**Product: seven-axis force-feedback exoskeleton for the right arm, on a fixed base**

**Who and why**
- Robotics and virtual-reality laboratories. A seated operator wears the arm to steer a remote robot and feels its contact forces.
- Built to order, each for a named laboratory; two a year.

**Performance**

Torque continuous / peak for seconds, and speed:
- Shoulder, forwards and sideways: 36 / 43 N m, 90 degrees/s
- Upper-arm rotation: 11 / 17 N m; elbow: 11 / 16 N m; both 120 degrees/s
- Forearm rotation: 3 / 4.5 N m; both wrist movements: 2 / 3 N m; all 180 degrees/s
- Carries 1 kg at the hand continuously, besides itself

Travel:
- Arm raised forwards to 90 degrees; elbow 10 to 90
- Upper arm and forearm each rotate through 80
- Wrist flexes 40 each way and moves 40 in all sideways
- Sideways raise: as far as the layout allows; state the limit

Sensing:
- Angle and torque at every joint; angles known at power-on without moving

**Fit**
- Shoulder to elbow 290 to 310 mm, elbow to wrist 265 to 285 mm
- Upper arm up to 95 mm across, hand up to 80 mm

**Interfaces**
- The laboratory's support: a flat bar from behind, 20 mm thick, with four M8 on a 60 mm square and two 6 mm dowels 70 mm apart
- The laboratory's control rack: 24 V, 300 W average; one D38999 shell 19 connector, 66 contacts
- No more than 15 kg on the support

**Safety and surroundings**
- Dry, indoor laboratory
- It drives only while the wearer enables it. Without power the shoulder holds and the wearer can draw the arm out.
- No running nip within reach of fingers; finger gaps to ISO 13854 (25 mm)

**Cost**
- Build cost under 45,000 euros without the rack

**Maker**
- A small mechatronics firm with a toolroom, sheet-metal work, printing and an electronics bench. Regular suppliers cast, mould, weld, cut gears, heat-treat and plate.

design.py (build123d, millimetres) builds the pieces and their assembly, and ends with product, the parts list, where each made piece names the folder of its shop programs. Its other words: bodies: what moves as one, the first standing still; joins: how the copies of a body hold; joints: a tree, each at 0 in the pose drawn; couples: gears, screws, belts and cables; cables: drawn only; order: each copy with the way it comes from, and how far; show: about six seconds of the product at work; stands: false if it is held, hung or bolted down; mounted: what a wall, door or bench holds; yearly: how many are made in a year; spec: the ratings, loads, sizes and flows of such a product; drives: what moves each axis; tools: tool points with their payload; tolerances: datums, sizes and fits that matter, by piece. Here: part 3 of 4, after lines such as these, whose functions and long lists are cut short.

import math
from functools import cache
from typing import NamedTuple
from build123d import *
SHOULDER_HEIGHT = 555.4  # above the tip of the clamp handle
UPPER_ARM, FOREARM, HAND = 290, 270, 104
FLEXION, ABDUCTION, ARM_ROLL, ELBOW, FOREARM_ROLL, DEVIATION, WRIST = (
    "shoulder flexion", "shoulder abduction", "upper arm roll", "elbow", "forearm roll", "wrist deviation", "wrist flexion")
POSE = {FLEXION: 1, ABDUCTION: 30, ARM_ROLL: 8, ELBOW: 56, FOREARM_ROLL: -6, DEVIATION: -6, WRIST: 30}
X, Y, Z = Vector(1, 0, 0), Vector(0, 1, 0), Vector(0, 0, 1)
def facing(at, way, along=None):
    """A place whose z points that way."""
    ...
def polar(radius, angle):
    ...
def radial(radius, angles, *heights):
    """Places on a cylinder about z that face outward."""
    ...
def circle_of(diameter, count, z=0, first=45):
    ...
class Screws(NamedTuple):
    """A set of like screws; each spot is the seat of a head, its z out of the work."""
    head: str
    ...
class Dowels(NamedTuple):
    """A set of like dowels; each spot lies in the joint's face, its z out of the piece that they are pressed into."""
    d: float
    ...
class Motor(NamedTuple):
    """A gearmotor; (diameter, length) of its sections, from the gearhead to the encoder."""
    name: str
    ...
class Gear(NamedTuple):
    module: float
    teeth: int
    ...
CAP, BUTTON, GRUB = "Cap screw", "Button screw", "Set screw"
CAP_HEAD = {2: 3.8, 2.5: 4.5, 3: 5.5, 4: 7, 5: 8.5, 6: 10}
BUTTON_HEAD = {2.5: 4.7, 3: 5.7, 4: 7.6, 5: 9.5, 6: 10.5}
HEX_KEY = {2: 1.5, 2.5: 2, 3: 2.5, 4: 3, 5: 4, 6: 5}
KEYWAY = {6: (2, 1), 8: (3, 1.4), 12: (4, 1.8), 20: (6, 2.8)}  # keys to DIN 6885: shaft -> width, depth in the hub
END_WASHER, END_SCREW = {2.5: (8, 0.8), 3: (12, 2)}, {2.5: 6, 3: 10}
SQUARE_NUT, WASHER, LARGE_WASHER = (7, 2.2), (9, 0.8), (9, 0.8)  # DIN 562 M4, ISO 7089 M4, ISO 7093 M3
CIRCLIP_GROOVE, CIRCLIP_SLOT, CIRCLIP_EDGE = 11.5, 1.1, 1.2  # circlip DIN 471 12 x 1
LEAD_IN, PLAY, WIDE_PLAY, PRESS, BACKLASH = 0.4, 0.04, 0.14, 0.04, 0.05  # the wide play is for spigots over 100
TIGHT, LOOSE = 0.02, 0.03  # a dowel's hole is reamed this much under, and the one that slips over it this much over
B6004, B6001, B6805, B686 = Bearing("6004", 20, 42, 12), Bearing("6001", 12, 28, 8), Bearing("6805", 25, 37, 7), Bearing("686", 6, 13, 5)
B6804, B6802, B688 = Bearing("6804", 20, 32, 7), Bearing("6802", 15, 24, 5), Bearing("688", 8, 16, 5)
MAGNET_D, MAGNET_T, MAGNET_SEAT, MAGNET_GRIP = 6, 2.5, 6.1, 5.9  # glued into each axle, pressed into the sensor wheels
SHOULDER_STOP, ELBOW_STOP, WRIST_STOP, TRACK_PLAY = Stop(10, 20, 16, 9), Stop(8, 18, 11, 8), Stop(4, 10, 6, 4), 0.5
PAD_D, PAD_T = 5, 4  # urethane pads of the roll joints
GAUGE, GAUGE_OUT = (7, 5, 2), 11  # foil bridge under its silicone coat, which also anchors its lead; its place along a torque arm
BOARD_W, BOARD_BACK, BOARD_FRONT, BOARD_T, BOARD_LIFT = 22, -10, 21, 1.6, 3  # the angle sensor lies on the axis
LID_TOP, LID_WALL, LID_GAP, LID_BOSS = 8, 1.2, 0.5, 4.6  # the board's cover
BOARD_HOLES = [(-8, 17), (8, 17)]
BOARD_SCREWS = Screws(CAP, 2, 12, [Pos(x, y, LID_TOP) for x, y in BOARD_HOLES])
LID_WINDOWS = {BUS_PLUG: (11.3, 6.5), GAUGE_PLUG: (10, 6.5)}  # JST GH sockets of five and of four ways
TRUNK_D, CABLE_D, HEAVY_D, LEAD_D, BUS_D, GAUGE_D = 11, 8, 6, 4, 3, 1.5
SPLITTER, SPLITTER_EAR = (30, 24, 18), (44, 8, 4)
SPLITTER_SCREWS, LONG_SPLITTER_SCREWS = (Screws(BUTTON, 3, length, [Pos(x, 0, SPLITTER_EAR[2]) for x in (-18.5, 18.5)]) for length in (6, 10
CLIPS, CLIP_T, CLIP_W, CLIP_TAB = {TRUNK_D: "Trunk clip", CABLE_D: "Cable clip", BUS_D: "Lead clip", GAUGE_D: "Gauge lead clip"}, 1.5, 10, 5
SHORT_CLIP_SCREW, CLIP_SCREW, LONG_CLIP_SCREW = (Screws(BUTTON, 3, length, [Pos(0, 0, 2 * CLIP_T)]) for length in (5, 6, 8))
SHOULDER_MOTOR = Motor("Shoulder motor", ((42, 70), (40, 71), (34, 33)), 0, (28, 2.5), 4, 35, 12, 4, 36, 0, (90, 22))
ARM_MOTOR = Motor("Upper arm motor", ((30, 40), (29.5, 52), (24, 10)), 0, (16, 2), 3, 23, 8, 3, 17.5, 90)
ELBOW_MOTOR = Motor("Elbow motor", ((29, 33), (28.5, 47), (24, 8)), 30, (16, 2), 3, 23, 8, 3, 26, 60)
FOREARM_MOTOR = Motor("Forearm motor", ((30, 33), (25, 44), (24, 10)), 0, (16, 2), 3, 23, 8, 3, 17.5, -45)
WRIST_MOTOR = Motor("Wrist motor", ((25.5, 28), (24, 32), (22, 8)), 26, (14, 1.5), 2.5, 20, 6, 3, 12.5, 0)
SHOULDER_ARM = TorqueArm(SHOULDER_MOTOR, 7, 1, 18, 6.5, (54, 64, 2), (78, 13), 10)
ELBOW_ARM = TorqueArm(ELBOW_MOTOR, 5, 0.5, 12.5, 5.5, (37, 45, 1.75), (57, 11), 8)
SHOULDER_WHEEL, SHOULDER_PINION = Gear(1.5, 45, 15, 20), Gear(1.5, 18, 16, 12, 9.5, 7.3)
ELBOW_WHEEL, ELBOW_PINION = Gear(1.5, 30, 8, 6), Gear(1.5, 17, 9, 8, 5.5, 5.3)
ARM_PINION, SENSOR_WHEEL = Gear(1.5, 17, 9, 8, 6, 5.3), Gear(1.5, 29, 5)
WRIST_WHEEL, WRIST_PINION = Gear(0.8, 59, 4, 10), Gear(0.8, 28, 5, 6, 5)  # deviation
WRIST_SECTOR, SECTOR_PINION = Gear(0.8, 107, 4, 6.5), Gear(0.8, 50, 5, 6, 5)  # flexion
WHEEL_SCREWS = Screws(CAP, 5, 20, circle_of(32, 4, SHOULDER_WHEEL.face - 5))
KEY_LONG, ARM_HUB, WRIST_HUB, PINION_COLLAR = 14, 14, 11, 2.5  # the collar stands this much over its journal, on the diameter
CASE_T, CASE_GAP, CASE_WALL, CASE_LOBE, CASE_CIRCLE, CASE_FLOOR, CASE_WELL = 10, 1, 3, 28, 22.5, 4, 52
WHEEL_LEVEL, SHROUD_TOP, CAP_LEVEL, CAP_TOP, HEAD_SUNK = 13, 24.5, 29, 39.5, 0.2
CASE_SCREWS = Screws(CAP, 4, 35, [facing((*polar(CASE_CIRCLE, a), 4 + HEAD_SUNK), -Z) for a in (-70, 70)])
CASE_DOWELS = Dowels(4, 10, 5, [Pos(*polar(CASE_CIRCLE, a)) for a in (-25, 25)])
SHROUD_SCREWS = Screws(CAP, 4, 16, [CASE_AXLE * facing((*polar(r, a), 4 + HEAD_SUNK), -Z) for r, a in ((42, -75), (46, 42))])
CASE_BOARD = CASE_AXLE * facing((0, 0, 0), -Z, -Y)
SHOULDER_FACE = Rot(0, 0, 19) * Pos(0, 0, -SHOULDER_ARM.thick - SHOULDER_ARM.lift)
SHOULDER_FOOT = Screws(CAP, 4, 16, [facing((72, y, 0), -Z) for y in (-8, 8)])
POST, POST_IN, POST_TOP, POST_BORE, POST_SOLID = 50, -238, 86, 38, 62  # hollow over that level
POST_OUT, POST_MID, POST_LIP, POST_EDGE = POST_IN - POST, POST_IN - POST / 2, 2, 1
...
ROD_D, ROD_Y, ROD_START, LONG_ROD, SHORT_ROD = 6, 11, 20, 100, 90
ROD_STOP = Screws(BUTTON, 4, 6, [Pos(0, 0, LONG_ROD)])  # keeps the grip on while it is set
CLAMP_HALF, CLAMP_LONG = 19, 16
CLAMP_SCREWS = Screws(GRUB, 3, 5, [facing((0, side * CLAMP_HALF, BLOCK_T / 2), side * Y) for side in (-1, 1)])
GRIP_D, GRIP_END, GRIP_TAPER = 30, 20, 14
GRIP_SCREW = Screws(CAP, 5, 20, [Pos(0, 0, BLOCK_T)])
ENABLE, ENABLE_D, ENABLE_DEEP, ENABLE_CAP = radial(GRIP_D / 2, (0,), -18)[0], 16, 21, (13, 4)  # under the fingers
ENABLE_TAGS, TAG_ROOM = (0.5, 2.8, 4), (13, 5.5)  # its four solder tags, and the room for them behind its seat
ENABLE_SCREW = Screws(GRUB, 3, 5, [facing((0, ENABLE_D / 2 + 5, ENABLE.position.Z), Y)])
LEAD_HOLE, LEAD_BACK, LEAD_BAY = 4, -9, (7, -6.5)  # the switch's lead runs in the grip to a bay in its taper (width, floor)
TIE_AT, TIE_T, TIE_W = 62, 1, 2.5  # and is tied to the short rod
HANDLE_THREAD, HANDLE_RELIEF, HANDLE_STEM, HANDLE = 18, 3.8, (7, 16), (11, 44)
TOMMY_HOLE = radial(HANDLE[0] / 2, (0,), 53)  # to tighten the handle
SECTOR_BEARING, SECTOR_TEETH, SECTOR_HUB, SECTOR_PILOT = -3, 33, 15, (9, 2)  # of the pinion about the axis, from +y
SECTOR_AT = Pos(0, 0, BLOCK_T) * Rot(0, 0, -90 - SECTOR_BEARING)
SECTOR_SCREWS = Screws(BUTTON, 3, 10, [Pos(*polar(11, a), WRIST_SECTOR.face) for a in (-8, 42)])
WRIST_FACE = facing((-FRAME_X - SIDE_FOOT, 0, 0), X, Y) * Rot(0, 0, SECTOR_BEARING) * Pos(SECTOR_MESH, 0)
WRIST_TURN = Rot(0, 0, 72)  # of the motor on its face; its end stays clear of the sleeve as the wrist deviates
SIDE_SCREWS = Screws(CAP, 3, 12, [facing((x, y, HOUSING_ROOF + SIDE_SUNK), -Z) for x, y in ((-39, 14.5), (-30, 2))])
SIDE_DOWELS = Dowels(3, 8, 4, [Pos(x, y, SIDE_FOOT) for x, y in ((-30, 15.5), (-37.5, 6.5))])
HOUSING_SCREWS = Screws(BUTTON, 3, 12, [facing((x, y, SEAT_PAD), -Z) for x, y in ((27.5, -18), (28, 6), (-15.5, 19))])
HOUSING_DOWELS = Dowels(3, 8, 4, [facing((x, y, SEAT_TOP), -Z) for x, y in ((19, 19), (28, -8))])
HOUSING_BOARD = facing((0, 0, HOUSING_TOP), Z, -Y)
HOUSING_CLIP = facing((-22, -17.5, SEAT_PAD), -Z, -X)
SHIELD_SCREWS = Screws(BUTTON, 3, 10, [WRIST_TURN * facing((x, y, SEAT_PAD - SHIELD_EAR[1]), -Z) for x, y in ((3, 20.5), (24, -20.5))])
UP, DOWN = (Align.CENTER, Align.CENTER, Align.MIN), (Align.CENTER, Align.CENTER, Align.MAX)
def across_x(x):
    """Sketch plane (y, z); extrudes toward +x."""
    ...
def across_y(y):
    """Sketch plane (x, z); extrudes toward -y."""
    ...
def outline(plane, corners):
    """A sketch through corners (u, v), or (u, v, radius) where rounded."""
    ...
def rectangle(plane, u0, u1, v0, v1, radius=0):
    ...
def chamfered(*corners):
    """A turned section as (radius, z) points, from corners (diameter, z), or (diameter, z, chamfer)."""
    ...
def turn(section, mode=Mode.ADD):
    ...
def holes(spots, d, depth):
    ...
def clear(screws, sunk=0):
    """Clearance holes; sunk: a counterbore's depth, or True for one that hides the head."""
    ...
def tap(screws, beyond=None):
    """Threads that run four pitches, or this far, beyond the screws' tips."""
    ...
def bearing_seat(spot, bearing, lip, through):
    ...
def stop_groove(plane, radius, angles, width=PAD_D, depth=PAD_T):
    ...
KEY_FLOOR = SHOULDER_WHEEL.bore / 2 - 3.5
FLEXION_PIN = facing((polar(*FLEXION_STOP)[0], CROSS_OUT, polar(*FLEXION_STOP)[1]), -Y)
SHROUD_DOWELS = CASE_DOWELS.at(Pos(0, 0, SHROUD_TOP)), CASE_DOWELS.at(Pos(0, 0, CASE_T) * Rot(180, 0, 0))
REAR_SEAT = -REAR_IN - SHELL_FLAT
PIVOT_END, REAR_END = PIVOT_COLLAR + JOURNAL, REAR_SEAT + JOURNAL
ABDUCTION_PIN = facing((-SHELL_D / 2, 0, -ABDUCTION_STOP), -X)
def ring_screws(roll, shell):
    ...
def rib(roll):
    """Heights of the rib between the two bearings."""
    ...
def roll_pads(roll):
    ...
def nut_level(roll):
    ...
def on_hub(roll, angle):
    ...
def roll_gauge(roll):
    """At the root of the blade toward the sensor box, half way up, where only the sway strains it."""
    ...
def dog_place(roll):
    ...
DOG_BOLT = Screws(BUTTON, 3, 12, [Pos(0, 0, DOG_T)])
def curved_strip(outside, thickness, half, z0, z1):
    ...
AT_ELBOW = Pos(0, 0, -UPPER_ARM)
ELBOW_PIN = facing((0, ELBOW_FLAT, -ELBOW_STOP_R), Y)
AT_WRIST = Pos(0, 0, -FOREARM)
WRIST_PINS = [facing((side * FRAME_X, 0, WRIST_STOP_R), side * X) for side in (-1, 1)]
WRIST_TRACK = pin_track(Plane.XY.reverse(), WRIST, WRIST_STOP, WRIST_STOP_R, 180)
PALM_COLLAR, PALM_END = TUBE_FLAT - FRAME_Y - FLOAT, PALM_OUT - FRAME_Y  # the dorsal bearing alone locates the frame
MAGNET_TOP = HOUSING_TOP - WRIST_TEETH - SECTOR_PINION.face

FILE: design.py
def make_pivot_block():
    """One shape for both sides: each has its stop, and the one at the little finger takes the sector."""
    r = BLOCK_R
    with BuildPart() as block:
        extrude(outline(Plane.XY, [(-r, -r, r), (BLOCK_END, -r, 1), (BLOCK_END, r, 1), (-r, r, r)]), amount=BLOCK_T)
        bearing_seat(Rot(180, 0, 0), B686, SECTOR_PILOT[0], BLOCK_T)
        stop_groove(*WRIST_TRACK)
        holes([facing((BLOCK_END, y, BLOCK_T / 2), X) for y in (-ROD_Y, ROD_Y)], ROD_D - TIGHT, BLOCK_END - ROD_START + 1)
        tap(SECTOR_SCREWS.at(SECTOR_AT), beyond=5)
    return block.part


def make_clamp_block():
    """Slides along its two rods to suit the hand."""
    with BuildPart() as block:
        extrude(rectangle(across_x(-CLAMP_LONG / 2), -CLAMP_HALF, CLAMP_HALF, 0, BLOCK_T, 1.5), amount=CLAMP_LONG)
        holes([facing((CLAMP_LONG / 2, y, BLOCK_T / 2), X) for y in (-ROD_Y, ROD_Y)], ROD_D + 0.1, CLAMP_LONG)
        clear(GRIP_SCREW)
        tap(CLAMP_SCREWS)
    return block.part


GRIP_SECTION = chamfered((0, -BLOCK_IN), (GRIP_END, -BLOCK_IN, 0.5), (GRIP_D, GRIP_TAPER - BLOCK_IN), (GRIP_D, BLOCK_IN - GRIP_TAPER), (GRIP_END, BLOCK_IN, 0.5), (0, BLOCK_IN))


def lead_bay():
    """Its floor; the lead has room there to bend away before the clamp block."""
    width, floor = LEAD_BAY
    return rectangle(across_x(floor), -width / 2, width / 2, -BLOCK_IN - width, GRIP_TAPER - BLOCK_IN, 1.3)


def make_grip():
    with BuildPart() as grip:
        turn(GRIP_SECTION)
        for side in (-1, 1):
            tap(GRIP_SCREW.at(facing((0, 0, side * BLOCK_IN), side * Z)))
        holes([ENABLE], ENABLE_D + 0.1, ENABLE_DEEP)
        holes([ENABLE], TAG_ROOM[0], ENABLE_DEEP + TAG_ROOM[1])
        holes([ENABLE_SCREW.spots[0] * Pos(0, 0, 2)], ENABLE_SCREW.m, GRIP_D / 2)
        extrude(lead_bay(), amount=-GRIP_D, mode=Mode.SUBTRACT)
        holes([facing((LEAD_BACK, 0, GRIP_TAPER - BLOCK_IN), -Z)], LEAD_HOLE, ENABLE.position.Z + BLOCK_IN - GRIP_TAPER - 3)
    return grip.part


HANDLE_SECTION = chamfered(
    (0, -HANDLE_THREAD), (GRIP_SCREW.m, -HANDLE_THREAD, 0.6), (GRIP_SCREW.m, -2), (HANDLE_RELIEF, -2), (HANDLE_RELIEF, 0), (HANDLE_STEM[0], 0), HANDLE_STEM,
    (HANDLE[0], HANDLE_STEM[1] + 4), (HANDLE[0], HANDLE_STEM[1] + HANDLE[1], 1.5), (0, HANDLE_STEM[1] + HANDLE[1]))


def make_clamp_handle():
    with BuildPart() as handle:
        turn(HANDLE_SECTION)
        holes(TOMMY_HOLE, 3, HANDLE[0])
    return handle.part


def make_sensor_board():
    with BuildPart() as board:
        extrude(rectangle(Plane.XY, -BOARD_W / 2, BOARD_W / 2, BOARD_BACK, BOARD_FRONT), amount=BOARD_T)
        holes([Pos(x, y, BOARD_T) for x, y in BOARD_HOLES], 2.2, BOARD_T)
    return board.part


def make_board_cover():
    """Shuts out sweat and cloth; a knock presses its skirt onto the plate, not the board onto the magnet"""
    half, back, front, floor = BOARD_W / 2 + LID_GAP, BOARD_BACK - LID_GAP, BOARD_FRONT + LID_GAP, BOARD_LIFT + BOARD_T
    with BuildPart() as cover:
        extrude(rectangle(Plane.XY.offset(LID_GAP), -half - LID_WALL, half + LID_WALL, back - LID_WALL, front + LID_WALL, LID_WALL + LID_GAP), amount=LID_TOP - LID_GAP)
        extrude(rectangle(Plane.XY, -half, half, back, front, LID_GAP), amount=LID_TOP - LID_WALL, mode=Mode.SUBTRACT)
        with Locations(*(Pos(x, y, floor) for x, y in BOARD_HOLES)):
            Cylinder(LID_BOSS / 2, LID_TOP - floor, align=UP)
        with BuildSketch(Plane.XY.offset(floor)):
            for plug, size in LID_WINDOWS.items():
                with Locations(plug):
                    RectangleRounded(*size, LID_GAP)
        extrude(amount=LID_TOP, mode=Mode.SUBTRACT)
        clear(BOARD_SCREWS)
    return cover.part


# ================================================================ bought parts
def socket(across_flats, top, depth):
    with BuildSketch(Plane.XY.offset(top)) as hexagon:
        RegularPolygon(across_flats / 2, 6, major_radius=False)
    extrude(hexagon.sketch, amount=-depth, mode=Mode.SUBTRACT)


@cache
def make_screw(head, m, length):
    shank = [(0, -length), (m, -length, 0.12 * m)]
    with BuildPart() as screw:
        if head == CAP:
            turn(chamfered(*shank, (m, 0), (CAP_HEAD[m], 0), (CAP_HEAD[m], m, 0.1 * m), (0, m)))
            socket(HEX_KEY[m], m, 0.55 * m)
        elif head == BUTTON:
            turn(chamfered(*shank, (m, 0), (BUTTON_HEAD[m], 0))[:-1] + [(BUTTON_HEAD[m] / 2, 0), (BUTTON_HEAD[m] / 2, 0.2 * m), (0.7 * m, 0.55 * m, 0.6 * m), (0, 0.55 * m)])
            socket(0.65 * m, 0.55 * m, 0.33 * m)
        else:
            turn(chamfered(*shank, (m, 0), (0, 0)))
            socket(m / 2, 0, 0.39 * m)
    return screw.part


def make_ring(bore, outside, length):
    """Washer, spacer, sleeve or liner."""
    with BuildPart() as ring:
        turn(chamfered((bore, 0), (outside, 0), (outside, length), (bore, length)))
    return ring.part


def make_stop_sleeve(stop):
    return make_ring(stop.pin, stop.sleeve, stop.long)


def make_pin(d, length):
    """Dowel, rod, magnet or pad."""
    with BuildPart() as pin:
        turn(chamfered((0, 0), (d, 0, min(0.1 * d, 0.08 * length)), (d, length, min(0.1 * d, 0.08 * length)), (0, length)))
    return pin.part


def raceway(b, play=0):
    """The groove in which a bearing's balls hold its inner ring."""
    shoulder, floor = (b.bore + share * (b.outside - b.bore) + play for share in (0.32, 0.18))
    return (shoulder, 0.35 * b.width), (floor, 0.5 * b.width), (shoulder, 0.65 * b.width)


def make_inner_ring(b):
    shoulder = raceway(b)[0][0]
    with BuildPart() as ring:
        turn(chamfered((b.bore, 0, 0.2), (shoulder, 0), *raceway(b), (shoulder, b.width), (b.bore, b.width, 0.2)))
    return ring.part


def make_outer_ring(b):
    # Its shields or cage, and its row of balls, are one with the ring
    balls, land = raceway(b, 0.2)[::-1], b.outside - 0.3 * (b.outside - b.bore)
    shield = balls[0][0]
    with BuildPart() as ring:
        turn(chamfered((shield, 0.4), (land, 0.4), (land, 0), (b.outside, 0, 0.3), (b.outside, b.width, 0.3), (land, b.width), (land, b.width - 0.4), (shield, b.width - 0.4), *balls))
    return ring.part


def motor_axis(motor):
    """The place where the motor's round body begins, its z along the body."""
    return facing((motor.head / 2, 0, -motor.head / 2), X, -Z) if motor.head else Rot(180, 0, 0)


def motor_plug(motor):
    """The mouth of the keyed plug on the encoder's side."""
    length = sum(section[1] for section in motor.sections)
    d, tail = motor.sections[-1]
    return motor_axis(motor) * radial(d / 2 + 4, (motor.plug,), length - tail / 2)[0]


def make_motor(motor):
    with BuildPart() as case:
        if motor.head:
            Box(motor.head, motor.head, motor.head, align=DOWN)
            chamfer(case.edges().filter_by(Axis.Z), 0.8)
        start = 0
        for d, length in motor.sections:
            with Locations(motor_axis(motor) * Pos(0, 0, start)):
                Cylinder(d / 2, length, align=UP)
            start += length
        with Locations(motor_plug(motor)):
            Box(6, 10, 8, align=DOWN)
        if motor.release:
            bearing, lever = motor.release
            with Locations(motor_axis(motor) * radial(d / 2 + lever, (bearing,), start - length + 6)[0]):
                Cylinder(2, lever + 1, align=DOWN)
                Cylinder(4, 10, align=DOWN)
        Cylinder((motor.pilot[0] - PLAY) / 2, motor.pilot[1], align=UP)
        holes(circle_of(motor.circle, 4), motor.thread, 2.5 * motor.thread)
        holes([Pos(0, 0, motor.pilot[1])], 1.25 * motor.shaft + 0.2, motor.pilot[1] + 10)
    return case.part


def make_motor_shaft(motor):
    """With its key and tapped end."""
    (width, depth), end = KEYWAY[motor.shaft], motor.reach
    with BuildPart() as shaft:
        turn(chamfered((0, -10), (1.25 * motor.shaft, -10), (1.25 * motor.shaft, motor.seat), (motor.shaft, motor.seat), (motor.shaft, end, 0.3), (0, end)))
        extrude(rectangle(across_x(0), -width / 2, width / 2, motor.seat + 0.5, end - 0.5, width / 2), amount=motor.shaft / 2 + depth - 0.2)
        holes([Pos(0, 0, end)], motor.thread, 3 * motor.thread)
    return shaft.part


def make_long_rod():
    with BuildPart() as rod:
        turn(chamfered((0, 0), (ROD_D, 0, 0.6), (ROD_D, LONG_ROD, 0.3), (0, LONG_ROD)))
        tap(ROD_STOP)
    return rod.part


def make_key():
    width = KEYWAY[SHOULDER_WHEEL.bore][0]
    with BuildPart() as key:
        Box(KEY_LONG, width, width, align=UP)
    return key.part


def make_circlip():
    inner, lug, gap = CIRCLIP_GROOVE / 2, 3.3, 3.3
    with BuildPart() as circlip:
        with BuildSketch():
            with Locations((0, 0.4)):
                Circle(inner + 1.4)
            Rectangle(gap + 2 * lug, inner + lug, align=(Align.CENTER, Align.MAX))
            Circle(inner + lug, mode=Mode.INTERSECT)
            Circle(inner, mode=Mode.SUBTRACT)
            Rectangle(gap, inner + 2 * lug, align=(Align.CENTER, Align.MAX), mode=Mode.SUBTRACT)
            with Locations((-lug, -6.6), (lug, -6.6)):
                Circle(1.7 / 2, mode=Mode.SUBTRACT)
        extrude(amount=1)
    return circlip.part


def make_square_nut():
    side, thick = SQUARE_NUT
    with BuildPart() as nut:
        Box(side, side, thick, align=UP)
        holes([Pos(0, 0, thick)], SLEEVE_SCREWS.m, thick)
    return nut.part


def make_stop_band():
    with BuildPart() as band:
        with BuildSketch(Plane.XY.offset(-FRAME_WALL - STOP_T + 0.5)):
            SlotCenterToCenter(TAB_PITCH, STOP_W + 2 * BAND_T)
            SlotCenterToCenter(TAB_PITCH, STOP_W, mode=Mode.SUBTRACT)
        extrude(amount=STOP_T - 1)
    return band.part


def make_shaft_nut():
    with BuildPart() as nut:
        with BuildSketch():
            RegularPolygon(12, 6, major_radius=False)
        extrude(amount=8)
        turn(chamfered((SHAFT_THREAD, 0), (24, 0), (29, 2), (29, 6), (24, 8), (SHAFT_THREAD, 8)), Mode.INTERSECT)
    return nut.part


def make_pivot_screw():
    with BuildPart() as screw:
        turn(chamfered((0, -B686.width - 8), (5, -B686.width - 8, 0.5), (5, -B686.width), (B686.bore, -B686.width), (B686.bore, 0), (10, 0), (10, 3, 0.5), (0, 3)))
        socket(3, 3, 2.4)
    return screw.part


def make_connector():
    """The barrel stands 17.9 clear of the panel for the plug's coupling ring."""
    (neck, start), (width, length) = SOCKET_NECK, SOCKET_BACK
    with BuildPart() as connector:
        with BuildSketch():
            RectangleRounded(SOCKET_FLANGE, SOCKET_FLANGE, 3)
        extrude(amount=-SOCKET_FLANGE_T)
        Cylinder(SOCKET_D / 2, SOCKET_LONG, align=UP)
        Cylinder(neck / 2, start, align=DOWN)
        extrude(outline(Plane.XZ, [(-SOCKET_DROP, -start), (-SOCKET_DROP, -start - length), (neck / 2, -start - length, 20), (neck / 2, -start)]), amount=width / 2, both=True)
        holes([Pos(0, 0, SOCKET_LONG)], SOCKET_D - 4, 14)
        holes(SOCKET_SCREWS.spots, 3.25, SOCKET_FLANGE_T)
    return connector.part


def make_splitter():
    with BuildPart() as splitter:
        with BuildSketch():
            RectangleRounded(*SPLITTER[:2], 3)
        extrude(amount=SPLITTER[2])
        with BuildSketch():
            SlotOverall(*SPLITTER_EAR[:2])
        extrude(amount=SPLITTER_EAR[2])
        clear(SPLITTER_SCREWS)
    return splitter.part


def make_clip(d):
    """The cable runs along y, the screw stands at the origin."""
    reach = CLIP_TAB + d / 2
    with BuildPart() as clip:
        with BuildSketch(across_y(CLIP_W / 2)):
            with Locations((reach, d / 2 + CLIP_T)):
                Circle(d / 2 + CLIP_T)
            with Locations((-4, 0)):
                Rectangle(reach + 4, 2 * CLIP_T, align=Align.MIN)
            with Locations((reach, d / 2 + CLIP_T)):
                Circle(d / 2, mode=Mode.SUBTRACT)
        extrude(amount=CLIP_W)
        clear(CLIP_SCREW)
    return clip.part


def make_tie():
    """Round a rod at the origin and the lead beside it."""
    with BuildPart() as tie:
        for grown, mode in ((TIE_T, Mode.ADD), (0, Mode.SUBTRACT)):
            with BuildSketch():
                with BuildLine():
                    CenterArc((0, 0), ROD_D / 2 + grown, 0, 360)
                    CenterArc(((ROD_D + BUS_D) / 2, 0), BUS_D / 2 + grown, 0, 360)
                make_hull()
            extrude(amount=TIE_W, mode=mode)
    return tie.part


def make_gauge():
    with BuildPart() as gauge:
        Box(*GAUGE, align=UP)
    return gauge.part


def make_enable_button():
    with BuildPart() as button:
        turn(chamfered((0, -ENABLE_DEEP), (ENABLE_D, -ENABLE_DEEP, 0.4), (ENABLE_D, 0), (ENABLE_CAP[0], 0), (*ENABLE_CAP, 1), (0, ENABLE_CAP[1])))
        with Locations((0, 0, -ENABLE_DEEP)), GridLocations(5, 7, 2, 2):
            Box(ENABLE_TAGS[1], ENABLE_TAGS[0], ENABLE_TAGS[2], align=DOWN)
    return button.part


def make_bar_liner():
    with BuildPart() as liner:
        curved_strip(BAR_D - 2 * BAR_T, 2, BAR_HALF - 2, BAR_END + 1, SLEEVE_TOP)
    return liner.part


# ================================================================ links, and each copy in the order of assembly
BASE = Pos(0, 0, SHOULDER_HEIGHT)
YOKE = BASE * Rot(0, -POSE[FLEXION], 0)
SHELL = YOKE * Rot(-POSE[ABDUCTION], 0, 0)
ARM = SHELL * Rot(0, 0, POSE[ARM_ROLL])
CUP = ARM * AT_ELBOW * Rot(0, -POSE[ELBOW], 0)
LOWER = CUP * Rot(0, 0, POSE[FOREARM_ROLL])
BAND = LOWER * AT_WRIST * Rot(0, -POSE[DEVIATION], 0)
HOLD = BAND * Rot(POSE[WRIST], 0, 0)
LINKS = {"post": BASE, "yoke": YOKE, "shoulder shell": SHELL, "upper arm": ARM, "elbow shell": CUP, "forearm": LOWER, "wrist frame": BAND, "hand": HOLD}
AXES = {FLEXION: -Y, ABDUCTION: -X, ARM_ROLL: Z, ELBOW: -Y, FOREARM_ROLL: Z, DEVIATION: -Y, WRIST: X}
# The sizes that hold gears, and the short ones that carry load, have a patch of thread lock; those that set the lengths have none.
LOCKED = {(BUTTON, 2.5, 6), (BUTTON, 3, 6), (BUTTON, 3, 8), (BUTTON, 3, 10), (BUTTON, 4, 6), (BUTTON, 6, 20),
          (CAP, 2.5, 10), (CAP, 3, 6), (CAP, 3, 8), (CAP, 4, 10), (CAP, 4, 16), (CAP, 4, 35), (CAP, 4, 60), (CAP, 5, 20)}
PLACES, BODIES, JOINS, SCREWS, COUPLES, SPINDLES, DRIVEN = {}, {link: [] for link in LINKS}, [], {}, [], [], {}


def point(place, at=(0, 0, 0)):
    return [round(v, 3) for v in (place * Pos(*at)).position]


def direction(place, way=Z):
    return [round(v, 6) for v in (place * Pos(*way)).position - place.position]


def last(name):
    return f"{name}-{len(PLACES[name])}"


def way_in(place, way, travel):
    """way: a direction, or a list of moves from the place outward."""
    return {"path": [direction(place, move) for move in way]} if isinstance(way, list) else {"from": direction(place, way), "travel": travel}


def put(name, link, spot=Location(), way=Z, travel=30, join=None, body=None):
    """One step: a copy goes to this spot of a link, coming from its own direction way."""
    place = LINKS[link] * spot
    PLACES.setdefault(name, []).append(place)
    BODIES.setdefault(body or link, []).append(last(name))
    if join:
        JOINS.append([last(name), last(join[0]), join[1]])
    return [{"put": [last(name)], **way_in(place, way, travel)}]


def together(*steps):
    return [{**steps[0][0], "put": [name for step in steps for name in step[0]["put"]]}]


def screw(screws, link, place=Location(), body=None, way=Z):
    size = screws.head, screws.m, screws.length
    name = f"{screws.head} M{screws.m:g}x{screws.length:g}" + ", thread lock" * (size in LOCKED)
    SCREWS[name] = size
    steps = [put(name, link, spot, way, screws.length + 2, body=body) for spot in screws.at(place).spots]
    return together(*steps) if all(step[0].get("from") == steps[0][0].get("from") for step in steps) else sum(steps, [])


def washered(screws, link, place=Location(), washer="Washer"):
    return [put(washer, link, spot * Pos(0, 0, -WASHER[1]), travel=5)[0] for spot in screws.at(place).spots] + screw(screws, link, place)


def group(name, link, way, travel, *steps):
    """Built on the bench, then brought in as one."""
    inner = sum(steps, [])
    return [{"group": name, "steps": [{"put": inner[0]["put"]}] + inner[1:]}, {"put": ["@" + name], **way_in(LINKS[link], way, travel)}]


def bearing(name, link, spot, other, housing, way=Z, travel=20):
    """The outer ring goes with link, the inner ring with the other."""
    outer = put(f"{name} outer ring", link, spot, way, travel, join=housing and (housing, "press"))
    return together(outer, put(f"{name} inner ring", link, spot, body=other))


def pads(link, place, groove, host):
    plane, radius, angles = groove
    return together(*(put("Stop pad", link, place * Location(plane) * Pos(*polar(radius, a), -PAD_T), join=(host, "glue"), travel=8) for a in angles))


def dowels(pins, link, host, place=Location()):
    return together(*(put(f"Dowel {pins.d}x{pins.length}", link, spot * Pos(0, 0, pins.proud - pins.length), travel=pins.length, join=(host, "press"))
                      for spot in pins.at(place).spots))


def stop_pin(link, spot, host, stop, gap):
    """gap: from the spot to the face that holds the groove."""
    proud = gap + stop.long - TRACK_PLAY
    return (dowels(Dowels(stop.pin, stop.length, proud, [spot]), link, host)
            + put(f"Stop sleeve {stop.pin}", link, spot * Pos(0, 0, proud - stop.long), travel=stop.long + 2, join=(f"Dowel {stop.pin}x{stop.length}", "glue")))


def circlip(link, spot):
    return [{"put": put("Circlip", link, spot * Pos(0, 0, B6001.width + CIRCLIP_SLOT - 1))[0]["put"], "in_place": "opened"}]


def magnet(link, spot, host, body=None):
    return put("Magnet", link, spot * Pos(0, 0, -MAGNET_T), travel=6, join=(host, "glue"), body=body)


def gauge(link, spot, host):
    return put("Strain gauge", link, spot, travel=5, join=(host, "glue"))


def board(joint):
    link, spot = DRIVES[joint].link, BOARDS[joint]
    spacers = together(*(put("Board spacer", link, spot * Pos(x, y), travel=6) for x, y in BOARD_HOLES))
    return spacers + put("Sensor board", link, spot * Pos(0, 0, BOARD_LIFT), travel=6) + put("Board cover", link, spot, travel=8) + screw(BOARD_SCREWS, link, spot)


def splitter(link, spot, screws=SPLITTER_SCREWS):
    return put("Harness splitter", link, spot, travel=15) + screw(screws, link, spot)


def clip(link, spot, d, screws=CLIP_SCREW):
    return put(CLIPS[d], link, spot, travel=12) + screw(screws, link, spot)


def in_mesh(link, spot, gear, wheel_place, wheel):
    """The spot, turned about its z until the gear's teeth fall between the wheel's."""
    place = LINKS[link] * spot
    to_gear, to_wheel = (wheel_place.inverse() * place).position, (place.inverse() * wheel_place).position
    sense = round(Vector(direction(place)).dot(Vector(direction(wheel_place))))
    phase = math.degrees(math.atan2(to_gear.Y, to_gear.X)) * wheel.teeth / 360
    return spot * Rot(0, 0, math.degrees(math.atan2(to_wheel.Y, to_wheel.X)) - (0.5 - sense * phase) % 1 * 360 / gear.teeth)


def spindle(name, joint, link, spot, copy, wheel_copy, ratio):
    """A gear on a hinge of its own that follows a joint."""
    child = list(LINKS)[list(AXES).index(joint) + 1]
    SPINDLES.append({"name": name, "type": "hinge", "on": link, "moves": name, "at": point(LINKS[link] * spot), "axis": direction(LINKS[child], AXES[joint])})
    COUPLES.append({"follows": name, "drive": joint, "ratio": ratio if link == child else -ratio, "between": [copy, wheel_copy]})


class Drive(NamedTuple):
    """A gearmotor on its face, and its pinion, whose teeth begin at a level over that face."""
    joint: str
    link: str
    face: Location
    motor: Motor
    name: str
    gear: Gear
    level: float
    wheel: tuple  # its copy, place and teeth
    turned: Location = Location()  # the motor on its face

    @property
    def body(self):
        return f"{self.joint} pinion"

    @property
    def shaft(self):
        return in_mesh(self.link, self.face, self.gear, *self.wheel[1:])

    @property
    def end(self):
        return self.shaft * Pos(0, 0, self.level + self.gear.face)


def gearmotor(drive, screws):
    joint, link, face, motor = drive.joint, drive.link, drive.face * drive.turned, drive.motor
    steps = together(put(motor.name, link, face, -Z, motor.reach + 5), put(f"{motor.name} shaft", link, drive.shaft, body=drive.body))
    DRIVEN[joint] = steps[0]["put"]
    return steps + screw(screws, link, face)


def pinion(drive, way=Z):
    gear = drive.gear
    steps = put(drive.name, drive.link, drive.shaft * Pos(0, 0, drive.level), way, gear.hub + gear.face + gear.nose + 1, body=drive.body)
    spindle(drive.body, drive.joint, drive.link, drive.face, last(drive.name), drive.wheel[0], drive.wheel[2].teeth / gear.teeth)
    return steps


def end_screw(drive):
    m = drive.motor.thread
    return (put(f"End washer M{m}", drive.link, drive.end, travel=8, body=drive.body)
            + screw(Screws(BUTTON, m, END_SCREW[m], [Pos(0, 0, END_WASHER[m][1])]), drive.link, drive.end, drive.body))


def pinion_bearing(drive, b, spot, housing, way):
    return bearing(f"Bearing {b.code}", drive.link, spot, drive.body, housing, way, b.width + 3)


def riding_motor(drive, arm, name):
    """The gearmotor on its torque arm slides into the pinion, from behind."""
    return group(f"{drive.joint} motor", drive.link, Vector(direction(drive.face, -Z)), drive.motor.reach,
                 put(name, drive.link, drive.face), gauge(drive.link, GAUGES[drive.joint], name), gearmotor(drive, arm.screws))


def roll_joint(roll, name, fixed, link, shell, motor):
    """Bearing cartridge, drive and sensor box of a roll joint."""
    level, ring, hub = Pos(0, 0, roll.level), f"{name} ring gear", f"{name} hub"
    at_motor, at_box, wheel = level * on_hub(roll, roll.motor), level * on_hub(roll, roll.sensor), f"{roll.joint} sensor wheel"
    sensor = in_mesh(link, at_box * Pos(SENSOR_WHEEL.pitch, 0, 0), SENSOR_WHEEL, LINKS[fixed] * level, roll.gear)
    steps = group(
        f"{roll.joint} cartridge", fixed, -Z, 30,
        put(hub, link, level), dowels(FOOT_DOWELS, link, hub, at_motor), dowels(FOOT_DOWELS, link, hub, at_box),
        bearing(f"{name} bearing", fixed, level * Pos(0, 0, RING_LOW), link, None, travel=30),
        group(ring, fixed, Z, 30, put(ring, fixed, level), pads(fixed, level, roll_pads(roll), ring)),
        bearing(f"{name} bearing", fixed, level * Pos(0, 0, rib(roll)[1]), link, None),
        put(f"{name} ring nut", link, level * Pos(0, 0, nut_level(roll)), travel=10, join=(hub, "glue")))  # screwed on; the glue is thread lock
    steps += screw(ring_screws(roll, shell), fixed, level)
    drive = Drive(roll.joint, link, at_motor * ROLL_MOTOR, motor, "Arm pinion", ARM_PINION, motor.seat + ARM_PINION.hub, (last(ring), LINKS[fixed] * level, roll.gear))
    DRIVES[roll.joint] = drive
    steps += group(
        f"{roll.joint} drive", link, -Z, 35,
        put("Roll bracket", link, at_motor), gauge(link, GAUGES[roll.joint], "Roll bracket"),
        gearmotor(drive, ROLL_MOTOR_SCREWS), pinion(drive), end_screw(drive))
    steps += screw(FOOT_SCREWS, link, at_motor)
    steps += group(  # from above, for its bearing overhangs the ring gear
        f"{roll.joint} pinion hood", link, Z, 20,
        put("Pinion hood", link, at_motor),
        pinion_bearing(drive, B6802, at_motor * Pos(ARM_PINION.pitch, 0, HOOD_TOP - HOOD_ROOF), "Pinion hood", -Z))
    steps += screw(HOOD_SCREWS, link, at_motor)
    steps += group(
        f"{roll.joint} sensor", link, -Z, 35,
        put("Sensor plate", link, at_box),
        put("Sensor wheel", link, sensor, travel=10, body=wheel),
        put("Magnet", link, sensor * Pos(0, 0, HUB_END - FOOT_T), -Z, 6, ("Sensor wheel", "press"), wheel),
        put("Sensor box", link, at_box, travel=32),
        screw(BOX_SCREWS, link, at_box), screw(BOX_PLUG, link, at_box))
    spindle(wheel, roll.joint, link, sensor, last("Sensor wheel"), last(ring), roll.gear.teeth / SENSOR_WHEEL.teeth)
    return steps + screw(FOOT_SCREWS, link, at_box)


def stop_dog(roll, link):
    spot = Pos(0, 0, roll.level) * dog_place(roll)
    return put("Stop dog", link, spot, travel=6) + screw(DOG_BOLT, link, spot)


def lined_bar(name, turned, *screws):
    """The nuts of these screws are laid into the bar's ways, and the liner keeps them there."""
    spots = [turned * spot for row in screws for spot in row.spots]
    seats = [spot * Pos(0, 0, NUT_FLOOR - SQUARE_NUT[1] - math.hypot(spot.position.X, spot.position.Y)) for spot in spots]
    return group(name, "upper arm", -Z, 15, put("Bar", "upper arm", turned), *(put("Square nut", "upper arm", spot, -Z, 25) for spot in seats),
                 put("Bar liner", "upper arm", turned, -X, 25, ("Bar", "glue"))) + screw(BAR_SCREWS, "upper arm", turned)


def grip_side(side):
    """Pivot block, rods and clamp block of the little-finger side (0) or the thumb side (1)."""
    block, clamp, back = BLOCKS[side], BLOCKS[side] * Pos(HAND, 0, 0), 1 - 2 * side
    steps = put("Pivot block", "hand", block) + bearing("Bearing 686", "hand", block, "wrist frame", "Pivot block", -Z, 8)
    long, short = (block * facing((ROD_START, y, BLOCK_T / 2), X) for y in (back * ROD_Y, -back * ROD_Y))
    steps += put("Long rod", "hand", long, travel=15, join=("Pivot block", "press")) + put("Short rod", "hand", short, travel=15, join=("Pivot block", "press"))
    return steps + put("Clamp block", "hand", clamp, X, 30) + screw(CLAMP_SCREWS, "hand", clamp) + screw(ROD_STOP, "hand", long)


BARS = Location(), Rot(0, 0, 180)
FLEXION_WHEEL = SHAFT * Pos(0, 0, SHAFT_WHEEL)
SECTOR = BLOCKS[0] * SECTOR_AT
GRIP = facing((0, 0, -HAND), X, -Z)
TIE = BLOCKS[0] * facing((TIE_AT, -ROD_Y, BLOCK_T / 2), X, Y)
SHOULDER_TEETH = WHEEL_LEVEL - (SHOULDER_PINION.face - SHOULDER_WHEEL.face) / 2 + SHOULDER_ARM.thick + SHOULDER_ARM.lift
ELBOW_TEETH = ELBOW_FACE.position.Y - CHEEK_OUT + ELBOW_PINION.hub - B6802.width

DRIVES = {drive.joint: drive for drive in (
    Drive(FLEXION, "post", FLEXION_DRIVE * SHOULDER_FACE, SHOULDER_MOTOR, "Shoulder pinion", SHOULDER_PINION, SHOULDER_TEETH, ("Shoulder wheel-1", YOKE * FLEXION_WHEEL, SHOULDER_WHEEL)),
    Drive(ABDUCTION, "yoke", ABDUCTION_DRIVE * SHOULDER_FACE, SHOULDER_MOTOR, "Shoulder pinion", SHOULDER_PINION, SHOULDER_TEETH, ("Shoulder wheel-2", SHELL * ABDUCTION_WHEEL, SHOULDER_WHEEL)),
    Drive(ELBOW, "upper arm", AT_ELBOW * ELBOW_FACE, ELBOW_MOTOR, "Elbow pinion", ELBOW_PINION, ELBOW_TEETH, ("Elbow wheel-1", CUP * AXLE, ELBOW_WHEEL)),
    Drive(DEVIATION, "forearm", AT_WRIST * DEVIATION_FACE, WRIST_MOTOR, "Wrist pinion", WRIST_PINION, WRIST_TEETH, ("Wrist wheel-1", BAND * DEVIATION_WHEEL, WRIST_WHEEL)),
    Drive(WRIST, "wrist frame", WRIST_FACE, WRIST_MOTOR, "Sector pinion", SECTOR_PINION, WRIST_TEETH, ("Wrist sector-1", HOLD * SECTOR, WRIST_SECTOR), WRIST_TURN))}
GAUGES = {joint: DRIVES[joint].face * spot for joint, spot in (
    (FLEXION, SHOULDER_ARM.gauge), (ABDUCTION, SHOULDER_ARM.gauge), (ELBOW, ELBOW_ARM.gauge), (DEVIATION, NECK_GAUGE), (WRIST, NECK_GAUGE))}
GAUGES |= {roll.joint: Pos(0, 0, roll.level) * roll_gauge(roll) for roll in (UPPER, FORE)}
UPPER_BOX, FORE_BOX = (Pos(0, 0, roll.level) * on_hub(roll, roll.sensor) for roll in (UPPER, FORE))
BOARDS = {FLEXION: FLEXION_DRIVE * CASE_BOARD, ABDUCTION: ABDUCTION_DRIVE * CASE_BOARD, ARM_ROLL: UPPER_BOX * ROLL_BOARD, ELBOW: AT_ELBOW * ELBOW_BOARD,
          FOREARM_ROLL: FORE_BOX * ROLL_BOARD, DEVIATION: AT_WRIST * DEVIATION_BOARD, WRIST: WRIST_FACE * HOUSING_BOARD}
FIRST_BEARING, SECOND_BEARING = Pos(0, 0, CASE_T - B6804.width), Pos(0, 0, CAP_LEVEL)

ORDER = [
    {"put": put("Post", "post")[0]["put"]},
    *put("Post flange", "post"), *screw(FLANGE_SCREWS, "post"), *screw(POST_SCREW, "post"), *dowels(POST_PIN, "post", "Post"),
    *bearing("Bearing 6004", "post", facing((0, POST_IN - POST_LIP, 0), -Y), "yoke", "Post", travel=55),
    *put("Bearing spacer", "yoke", SHAFT * Pos(0, 0, SHAFT_SEAT + B6004.width), travel=45),
    *bearing("Bearing 6004", "post", facing((0, POST_OUT + B6004.width, 0), -Y), "yoke", "Post"),
    *put("Connector plate", "post", way=-Y), *screw(PLATE_SCREWS, "post"),
    *group("shoulder bracket", "post", -X, 70,
           put("Shoulder bracket", "post"), dowels(BRACKET_DOWELS, "post", "Shoulder bracket"),
           pinion_bearing(DRIVES[FLEXION], B6804, FLEXION_DRIVE * SECOND_BEARING, "Shoulder bracket", -Z)),
    *screw(BRACKET_SCREWS, "post"),
    *group("connector", "post", Y, 15, put("Socket bracket", "post"), put("Connector", "post", SOCKET, -Z, 25), screw(SOCKET_SCREWS, "post", SOCKET)),
    *screw(EYE_SCREWS, "post"),
    *group("cross plate", "yoke", Y, 105,
           put("Cross plate", "yoke"), dowels(FRONT_DOWELS, "yoke", "Cross plate"), dowels(REAR_DOWELS, "yoke", "Cross plate"),
           stop_pin("yoke", FLEXION_PIN, "Cross plate", SHOULDER_STOP, CROSS_OUT - POST_IN),
           put("Shoulder shaft", "yoke", SHAFT, -Z, 105), screw(SHAFT_SCREWS, "yoke", SHAFT), magnet("yoke", SHAFT * Pos(0, 0, SHAFT_END), "Shoulder shaft")),
    *put("Wheel spacer", "yoke", FLEXION_WHEEL * Pos(0, 0, -SHORT_SPACER), travel=40),
    *put("Key", "yoke", SHAFT * facing((KEY_FLOOR, 0, SHAFT_KEY), X, Z), travel=8),
    *put("Shoulder wheel", "yoke", FLEXION_WHEEL),
    *put("Shaft washer", "yoke", FLEXION_WHEEL * Pos(0, 0, SHOULDER_WHEEL.face), travel=15),
    *put("Shaft nut, thread lock", "yoke", FLEXION_WHEEL * Pos(0, 0, SHOULDER_WHEEL.face + 3), travel=12),
    *pinion(DRIVES[FLEXION], -Z),
    *group("shoulder flexion case", "post", -Y, 40,
           put("Shoulder motor plate", "post", FLEXION_DRIVE), dowels(CASE_DOWELS, "post", "Shoulder motor plate", FLEXION_DRIVE * SECOND_BEARING),
           pinion_bearing(DRIVES[FLEXION], B6804, FLEXION_DRIVE * FIRST_BEARING, "Shoulder motor plate", Z)),
    *screw(CASE_SCREWS, "post", FLEXION_DRIVE), *board(FLEXION),
    *riding_motor(DRIVES[FLEXION], SHOULDER_ARM, "Shoulder torque arm"), *screw(SHOULDER_FOOT, "post", DRIVES[FLEXION].face),

    *group("rear arm", "yoke", -X, 20,
           put("Rear arm", "yoke"),
           bearing("Bearing 6001", "yoke", facing((REAR_IN - B6001.width, 0, 0), X), "shoulder shell", "Rear arm"),
           pinion_bearing(DRIVES[ABDUCTION], B6804, ABDUCTION_DRIVE * FIRST_BEARING, "Rear arm", Z),
           group("gear shroud", "yoke", X, 10, put("Gear shroud", "yoke", ABDUCTION_DRIVE), *(dowels(pins, "yoke", "Gear shroud", ABDUCTION_DRIVE) for pins in SHROUD_DOWELS)),
           screw(SHROUD_SCREWS, "yoke", ABDUCTION_DRIVE), splitter("yoke", YOKE_SPLITTER, LONG_SPLITTER_SCREWS)),
    *screw(REAR_SCREWS, "yoke"), *pinion(DRIVES[ABDUCTION]),
    *group("shoulder shell", "yoke", X, 35,
           put("Shoulder shell", "shoulder shell"),
           put("Pivot pin", "shoulder shell", facing((SHELL_FLAT, 0, 0), X), travel=12, join=("Shoulder shell", "press")),
           stop_pin("shoulder shell", ABDUCTION_PIN, "Shoulder shell", SHOULDER_STOP, -REAR_OUT - SHROUD_TOP - SHELL_D / 2),
           put("Rear axle", "shoulder shell", ABDUCTION_WHEEL, travel=12, join=("Shoulder shell", "press")),
           magnet("shoulder shell", ABDUCTION_WHEEL * Pos(0, 0, REAR_END), "Rear axle"),
           put("Shoulder wheel", "shoulder shell", ABDUCTION_WHEEL), screw(WHEEL_SCREWS, "shoulder shell", ABDUCTION_WHEEL),
           screw(SHELL_SCREWS, "shoulder shell"), clip("shoulder shell", SHELL_CLIP, TRUNK_D)),
    *group("pinion cap", "yoke", X, 15,
           put("Pinion cap", "yoke", ABDUCTION_DRIVE), pinion_bearing(DRIVES[ABDUCTION], B6804, ABDUCTION_DRIVE * SECOND_BEARING, "Pinion cap", -Z)),
    *screw(CASE_SCREWS, "yoke", ABDUCTION_DRIVE),
    *group("front arm", "yoke", X, 20,
           put("Front lug", "yoke"), dowels(LUG_DOWEL, "yoke", "Front lug"),
           bearing("Bearing 6001", "yoke", facing((SHELL_FLAT + PIVOT_COLLAR + B6001.width, 0, 0), -X), "shoulder shell", "Front lug"),
           put("Front arm", "yoke", way=X), screw(LUG_SCREWS, "yoke"), screw(ARM_TOP_SCREWS, "yoke"), screw(ARM_STUD, "yoke")),
    *screw(FRONT_SCREWS, "yoke"),
    # With both circlips on, the yoke cannot spread and its two arms share a side load.
    *circlip("shoulder shell", facing((SHELL_FLAT + PIVOT_COLLAR, 0, 0), X)), *circlip("shoulder shell", ABDUCTION_WHEEL * Pos(0, 0, REAR_SEAT)),
    *board(ABDUCTION),
    *riding_motor(DRIVES[ABDUCTION], SHOULDER_ARM, "Shoulder torque arm"), *screw(SHOULDER_FOOT, "yoke", DRIVES[ABDUCTION].face),

    *roll_joint(UPPER, "Upper", "shoulder shell", "upper arm", SHELL_D, ARM_MOTOR), *stop_dog(UPPER, "upper arm"),
    *lined_bar("front bar", BARS[0], SLEEVE_SCREWS, BAR_STOPS), *washered(BAR_STOPS, "upper arm"), *lined_bar("rear bar", BARS[1], SLEEVE_SCREWS),
    *put("Upper sleeve", "upper arm", way=-Z, travel=60), *screw(SLEEVE_PAIR, "upper arm"),
    *(step for turned in BARS for step in screw(SLEEVE_SCREWS, "upper arm", turned)),
    *splitter("upper arm", ARM_SPLITTER), *(step for spot in SLEEVE_CLIPS for step in clip("upper arm", spot, GAUGE_D)),
    *group("elbow plate", "upper arm", Y, 15,
           put("Elbow plate", "upper arm", AT_ELBOW), dowels(INNER_DOWELS, "upper arm", "Elbow plate", AT_ELBOW),
           bearing("Bearing 6001", "upper arm", AT_ELBOW * facing((0, SLEEVE_FLAT + B6001.width, 0), -Y), "elbow shell", "Elbow plate")),
    *screw(INNER_SCREWS, "upper arm", AT_ELBOW), *clip("upper arm", AT_ELBOW * ELBOW_CLIP, CABLE_D, LONG_CLIP_SCREW),
    *group("elbow shell", "upper arm", -Y, 150,
           put("Elbow shell", "elbow shell"),
           put("Pivot pin", "elbow shell", facing((0, ELBOW_FLAT, 0), Y), travel=12, join=("Elbow shell", "press")),
           magnet("elbow shell", facing((0, ELBOW_FLAT + PIVOT_END, 0), Y), "Pivot pin"),
           stop_pin("elbow shell", ELBOW_PIN, "Elbow shell", ELBOW_STOP, PIVOT_COLLAR),
           dowels(AXLE_DOWEL, "elbow shell", "Elbow shell", AXLE),
           put("Elbow axle", "elbow shell", AXLE, travel=10), dowels(AXLE_DOWEL, "elbow shell", "Elbow axle", AXLE * Pos(0, 0, AXLE_END)),
           clip("elbow shell", ELBOW_SHELL_CLIP, CABLE_D)),
    *circlip("elbow shell", facing((0, ELBOW_FLAT + PIVOT_COLLAR, 0), Y)), *board(ELBOW),
    *group("elbow drive", "upper arm", -Y, 60,
           put("Elbow bracket", "upper arm", AT_ELBOW), *(dowels(pins, "upper arm", "Elbow bracket", AT_ELBOW) for pins in (CHEEK_DOWELS, COVER_DOWELS)),
           put("Cable guide", "upper arm", AT_ELBOW * GUIDE, X, 12, ("Elbow bracket", "glue")),  # screwed in; the glue is thread lock, which keeps it from turning
           bearing("Bearing 6805", "upper arm", AT_ELBOW * facing((0, CHEEK_IN - B6805.width, 0), Y), "elbow shell", "Elbow bracket"),
           pinion_bearing(DRIVES[ELBOW], B6802, AT_ELBOW * ELBOW_SEAT * Pos(0, 0, -B6802.width), "Elbow bracket", Z),
           pinion(DRIVES[ELBOW]), riding_motor(DRIVES[ELBOW], ELBOW_ARM, "Elbow torque arm")),
    *screw(CHEEK_SCREWS, "upper arm", AT_ELBOW),
    *put("Elbow wheel", "elbow shell", AXLE * Pos(0, 0, AXLE_END), travel=15), *screw(AXLE_SCREWS, "elbow shell", AXLE),
    *group("pinion cover", "upper arm", -Y, 20,
           put("Pinion cover", "upper arm", AT_ELBOW), pinion_bearing(DRIVES[ELBOW], B6802, AT_ELBOW * ELBOW_SEAT * Pos(0, 0, COVER_ROOM), "Pinion cover", -Z)),
    *screw(COVER_SCREWS, "upper arm", AT_ELBOW), *screw(ELBOW_FOOT, "upper arm", AT_ELBOW), *board(ARM_ROLL),

    *roll_joint(FORE, "Forearm", "elbow shell", "forearm", ELBOW_D, FOREARM_MOTOR), *board(FOREARM_ROLL),
    *put("Outer sleeve", "forearm", way=-Z, travel=110), *screw(OUTER_SCREWS, "forearm"), *stop_dog(FORE, "forearm"),
    *splitter("forearm", FORE_SPLITTER), *clip("forearm", FORE_CLIP, TRUNK_D, SHORT_CLIP_SCREW),
    *group("inner sleeve", "forearm", -Z, 100,
           put("Inner sleeve", "forearm"), put("Sleeve liner", "forearm", Pos(0, 0, TUBE_TOP - 2 - LINER_LONG), travel=50, join=("Inner sleeve", "glue")),
           group("dorsal lug", "forearm", -Y, 10, put("Dorsal lug", "forearm", AT_WRIST), dowels(ROOT_DOWELS, "forearm", "Dorsal lug", AT_WRIST)),
           screw(ROOT_SCREWS, "forearm", AT_WRIST)),
    *washered(SLIDE_SCREWS, "forearm"), *washered(OUTER_STUD, "forearm", washer="Large washer"), *washered(ROOT_STUDS, "forearm", AT_WRIST),
    *group("wrist frame", "wrist frame", [Y * -2, Z * -60], None,
           put("Wrist frame", "wrist frame"),
           bearing("Bearing 686", "wrist frame", facing((0, -FRAME_Y + B686.width, 0), -Y), "forearm", "Wrist frame", travel=8),
           *(put("Wrist stop", "wrist frame", tab, -Z, 10) + put("Wrist plate", "wrist frame", tab, travel=5) + screw(TAB_SCREWS, "wrist frame", tab)
             + put("Stop band", "wrist frame", tab, -Z, 8, ("Wrist stop", "glue")) for tab in TABS),
           put("Palmar pin", "wrist frame", DEVIATION_WHEEL, travel=8, join=("Wrist frame", "press")),
           magnet("wrist frame", DEVIATION_WHEEL * Pos(0, 0, PALM_END), "Palmar pin"),
           put("Wrist wheel", "wrist frame", DEVIATION_WHEEL, travel=18), screw(WRIST_WHEEL_SCREWS, "wrist frame", DEVIATION_WHEEL),
           *(put("Wrist pin", "wrist frame", block * Pos(0, 0, FRAME_X - BLOCK_IN), travel=8, join=("Wrist frame", "press")) for block in BLOCKS),
           *(stop_pin("wrist frame", spot, "Wrist frame", WRIST_STOP, BLOCK_IN - FRAME_X) for spot in WRIST_PINS)),
    *put("Pivot screw, thread lock", "forearm", AT_WRIST * facing((0, -FRAME_Y, 0), -Y), travel=15),
    *group("wrist deviation drive", "forearm", Y, 25,
           put("Palmar plate", "forearm", AT_WRIST), dowels(PALM_DOWELS, "forearm", "Palmar plate", AT_WRIST), gauge("forearm", GAUGES[DEVIATION], "Palmar plate"),
           bearing("Bearing 688", "forearm", AT_WRIST * facing((0, TUBE_FLAT + B688.width, 0), -Y), "wrist frame", "Palmar plate", travel=8),
           gearmotor(DRIVES[DEVIATION], WRIST_MOTOR_SCREWS), pinion(DRIVES[DEVIATION]), end_screw(DRIVES[DEVIATION])),
    *screw(PALM_SCREWS, "forearm", AT_WRIST), *board(DEVIATION),
    *put("Wrist guard", "forearm", AT_WRIST * DEVIATION_FACE, [Z * 25, X * -90]), *screw(GUARD_SCREWS, "forearm", AT_WRIST * DEVIATION_FACE, way=[Z * 14, Y * 110]),

    *group("sector guard", "wrist frame", -X, 35,
           put("Sector guard", "wrist frame", WRIST_FACE), *(dowels(pins, "wrist frame", "Sector guard", WRIST_FACE) for pins in (SIDE_DOWELS, HOUSING_DOWELS)), board(WRIST)),
    *screw(SIDE_SCREWS, "wrist frame", WRIST_FACE),
    *group("little finger side", "hand", -X, 20,
           grip_side(0), put("Wrist sector", "hand", SECTOR, travel=8), screw(SECTOR_SCREWS, "hand", SECTOR),
           put("Grip", "hand", GRIP, travel=10), put("Enable button", "hand", GRIP * ENABLE, travel=25), screw(ENABLE_SCREW, "hand", GRIP),
           put("Clamp handle", "hand", BLOCKS[0] * Pos(HAND, 0, BLOCK_T), travel=20)),
    {"put": put("Cable tie", "hand", TIE, join=("Short rod", "tie"))[0]["put"], "in_place": "tied"},
    *group("thumb side", "hand", X, 20, grip_side(1)),
    *screw(GRIP_SCREW, "hand", BLOCKS[1] * Pos(HAND, 0, 0)),
    *group("wrist flexion drive", "wrist frame", -X, 25,
           put("Wrist motor plate", "wrist frame", WRIST_FACE), gauge("wrist frame", GAUGES[WRIST], "Wrist motor plate"),
           gearmotor(DRIVES[WRIST], WRIST_MOTOR_SCREWS), pinion(DRIVES[WRIST]),
           put("Magnet screw", "wrist frame", DRIVES[WRIST].end, travel=8, join=("Wrist motor shaft", "glue"), body=DRIVES[WRIST].body),  # screwed in; the glue is low-strength thread lock
           magnet("wrist frame", DRIVES[WRIST].end * Pos(0, 0, MAGNET_TOP), "Magnet screw", DRIVES[WRIST].body)),
    *screw(HOUSING_SCREWS, "wrist frame", WRIST_FACE),
    *put("Wrist motor cover", "wrist frame", WRIST_FACE, -Z, 35), *screw(SHIELD_SCREWS, "wrist frame", WRIST_FACE),
    *clip("wrist frame", WRIST_FACE * HOUSING_CLIP, BUS_D, LONG_CLIP_SCREW),
]

# ================================================================ harness
# The rack holds the supplies, the seven servo amplifiers and the safety relay; its lead ends at the connector on the post.
#   24 V SELV, 25 A (600 W supply), a fuse for each amplifier, through two contactors in series:
#     shoulder flexion, shoulder abduction   150 W, 7 A peak, two pairs of 0.34 mm2 each, on doubled contacts
#     upper arm roll, elbow                  40 W, 2.5 A peak, a pair of 0.34 mm2 each
#     forearm roll                           20 W, 1.3 A peak; wrist deviation and flexion 15 W, 1 A peak, a pair of 0.25 mm2 each
#   Each shoulder brake (24 V, 0.25 A) has a pair of its own from the brake output of its own amplifier, behind that amplifier's fuse. The amplifier frees it
#     only when it holds the arm's weight, and drops it on any fault; a blown fuse drops it too. The lever on each brake frees it by hand.
#   The safety relay watches the two channels of the grip's enabling switch (off when let go, off when clenched), of the wearer's foot stop and of the
#     observer's stop button, both on the rack's lead. The amplifiers ramp to rest in 0.2 s and drop the two brakes; then the contactors drop.
#     The other five axes have no brake, so that the wearer can straighten the arm and draw it out. Break contacts then lay 10 ohm across the motors
#     of elbow and upper arm roll, and the forearm sinks at about 45 degrees a second.
#   5 V, 1 A, current limited: the seven motor encoders (A and B in the motor's lead, to its amplifier) and the seven sensor boards (25 mA each).
#     Each board reads its joint's magnet and its strain gauge, and sends angle and torque to two analogue inputs of the rack.
#     Its plug from the loom has five ways, that from the gauge four.
#   The loom is made up in one piece, with a keyed plug at each motor and board: connector (56 cores and the screen) - 11 mm trunk (46) - yoke splitter -
#     11 mm trunk (36) - upper arm splitter - 8 mm cable (24) - forearm splitter. The signal cores are 0.08 mm2, under a screen; each joint has a service loop.
#   The loops are cut so long that they bend on 3.5 diameters or more from stop to stop.
#   The thin leads are tied to the trunks and to each other; those ties are left out
BEND, PLUG_HEIGHT = 3.5, 4.2  # bend radius in diameters


def via(link, *corners, place=Location()):
    return [(link, Vector(point(LINKS[link] * place, corner))) for corner in corners]


def round_about(link, *corners):
    """Corners (radius, bearing, level) about the limb."""
    return via(link, *((*polar(radius, angle), z) for radius, angle, z in corners))


def cable(d, start, *route):
    """From one terminal to another, each (link, place); it leaves both square, and every corner is rounded."""
    *legs, end = route
    ends = [via(link, (0, 0, 0), (0, 0, BEND * d + 0.2), place=place) for link, place in (start, end)]
    corners = ends[0] + sum(legs, []) + ends[1][::-1]
    stations = [(*corners[0], corners[1][1] - corners[0][1])]
    for (_, before), (link, corner), (_, after) in zip(corners, corners[1:], corners[2:]):
        a, b = (corner - before).normalized(), (after - corner).normalized()
        half = math.radians(a.get_angle(b)) / 2
        reach = max(BEND * d * math.tan(half), 1.5)
        sag = reach * math.tan(half / 2)
        stations += [(link, corner - a * reach, a), (link, corner + (b - a).normalized() * sag, a + b), (link, corner + b * reach, b)] if half > 0.01 else [(link, corner, a)]
    stations.append((*corners[-1], corners[-1][1] - corners[-2][1]))
    spaced = [s for s, following in zip(stations[1:], stations[2:]) if min((s[1] - other[1]).length for other in (stations[0], following)) > 1]
    return {"d": d, "finish": "black rubber", "through": [[link, point(Pos(at)), direction(Location(), way.normalized())] for link, at, way in [stations[0], *spaced, stations[-1]]]}


def at_socket(y, z):
    """On the backshell's outlet."""
    return "post", SOCKET * facing((-SOCKET_DROP, y, -SOCKET_NECK[1] - z), -X)


def at_motor(joint):
    drive = DRIVES[joint]
    return drive.link, drive.face * drive.turned * motor_plug(drive.motor)


def at_board(joint, plug):
    return DRIVES[joint].link, BOARDS[joint] * Pos(*plug, BOARD_LIFT + BOARD_T + PLUG_HEIGHT)


def at_gauge(joint, way):
    """On the face of its coat that looks this way; off the top, the lead leaves near the edge that it bends over."""
    return DRIVES[joint].link, GAUGES[joint] * facing((way.X * GAUGE[0] / 2, way.Y * GAUGE[1] / 2 - way.Z, (1 + way.Z) * GAUGE[2] / 2), way)


def outlet(link, spot, way, x=0, y=0):
    """On the face of a splitter that looks this way; on its ends, over the screw's head."""
    return link, spot * facing((x + way.X * SPLITTER[0] / 2, y + way.Y * SPLITTER[1] / 2, (1 + way.Z) * SPLITTER[2] / 2 + 3 * abs(way.X)), way)


def clipped(link, spot, d, before, after, x=0, z=0):
    """Through the clip for that diameter; x, z: off its middle."""
    return via(link, *((CLIP_TAB + d / 2 + x, y, d / 2 + CLIP_T + z) for y in (before, after)), place=spot)


def off_the_neck(joint, *corners):
    """A wrist gauge's lead rises out of its window, beside the motor."""
    rise = -NECK_HALF - GAUGE[2] - BEND * GAUGE_D - 0.2
    return at_gauge(joint, Z), via(DRIVES[joint].link, (NECK_GAUGE.position.X, rise, -4.8), *corners, place=DRIVES[joint].face)


ON_YOKE, ON_ARM, ON_FOREARM = ("yoke", YOKE_SPLITTER), ("upper arm", ARM_SPLITTER), ("forearm", FORE_SPLITTER)
GAUGE_WAYS = {
    FLEXION: (at_gauge(FLEXION, X), via("post", (-83, -331, 22), (-20, -337, 22))),
    ABDUCTION: (at_gauge(ABDUCTION, X), via("yoke", (-104, -90, 4), (-110, -62, -6))),
    ARM_ROLL: (at_gauge(ARM_ROLL, X), via("upper arm", (-30, -94, -146), (-10, -102, -154), (12, -96, -156))),
    ELBOW: (at_gauge(ELBOW, X), via("upper arm", (-22, -92, -219), (-28, -64, -222)), clipped("upper arm", SLEEVE_CLIPS[0], GAUGE_D, 9, -12),
            round_about("upper arm", (68, -168, -230), (68, 168, -230)), clipped("upper arm", SLEEVE_CLIPS[1], GAUGE_D, 12, -9),
            via("upper arm", (-30, 64, 36), (-30, 85, -2), place=AT_ELBOW)),
    FOREARM_ROLL: (at_gauge(FOREARM_ROLL, X), via("forearm", (60, 70, -131), (74, 42, -142), (81, 12, -144))),
    DEVIATION: off_the_neck(DEVIATION, (15, -17, -12), (-18, -18, -13)),
    WRIST: off_the_neck(WRIST, (18, -21, -13), (18, -28, -3), (14, -27, 31))}

BUS_WAYS = {
    FLEXION: (at_socket(-7.5, 5), via("post", (-128, -276, 8), (-128, -345, 30), (0, -345, 32))),
    ABDUCTION: (outlet(*ON_YOKE, X, 0, 6), via("yoke", (-116, -88, -6), (-117, -24, -13))),
    ARM_ROLL: (outlet(*ON_ARM, -Y), via("upper arm", (-80, -80, -178), (-50, -100, -165), (0, -108, -161))),
    ELBOW: (outlet(*ON_ARM, Y, -9), via("upper arm", (-70, 62, 34), (-40, 90, 12), place=AT_ELBOW)),
    FOREARM_ROLL: (outlet(*ON_FOREARM, Y, 9), via("forearm", (10, 103, -131), (48, 100, -139), (90, 45, -148))),
    DEVIATION: (outlet(*ON_FOREARM, Y, -9), via("forearm", (-20, 80, -172), (-14, 104, -192), (20, 106, -222), (4, 96, -262))),  # its bow pays out as the forearm is lengthened
    WRIST: (outlet(*ON_FOREARM, -X), clipped("forearm", FORE_CLIP, TRUNK_D, -10, 16, 0, 3.9), via("forearm", (-28, 98, -218)),
            via("wrist frame", (-30, 104, 20), (-34, 94, -4)))}
MOTOR_WAYS = {
    FLEXION: (at_socket(-7, 19), via("post", (-140, -280, -20), (-140, -489, 7))),
    ABDUCTION: (outlet(*ON_YOKE, X, 0, -6), via("yoke", (-250, -116, 39))),
    ARM_ROLL: (outlet(*ON_ARM, -Y, -9), []),
    ELBOW: (outlet(*ON_ARM, -Y, 9), round_about("upper arm", (70, -148, -168), (69, -132, -156))),
    FOREARM_ROLL: (outlet(*ON_FOREARM, Y), via("forearm", (12, 100, -140))),
    DEVIATION: (outlet(*ON_FOREARM, Z, -6), via("forearm", (-36, 107, -156))),
    WRIST: (outlet(*ON_FOREARM, -X, 0, 7), clipped("forearm", FORE_CLIP, TRUNK_D, -10, 19, 3.4, -0.5), via("forearm", (-40, 112, -216)),
            via("wrist frame", (-76, 120, 44), (-117, 120, 62)))}
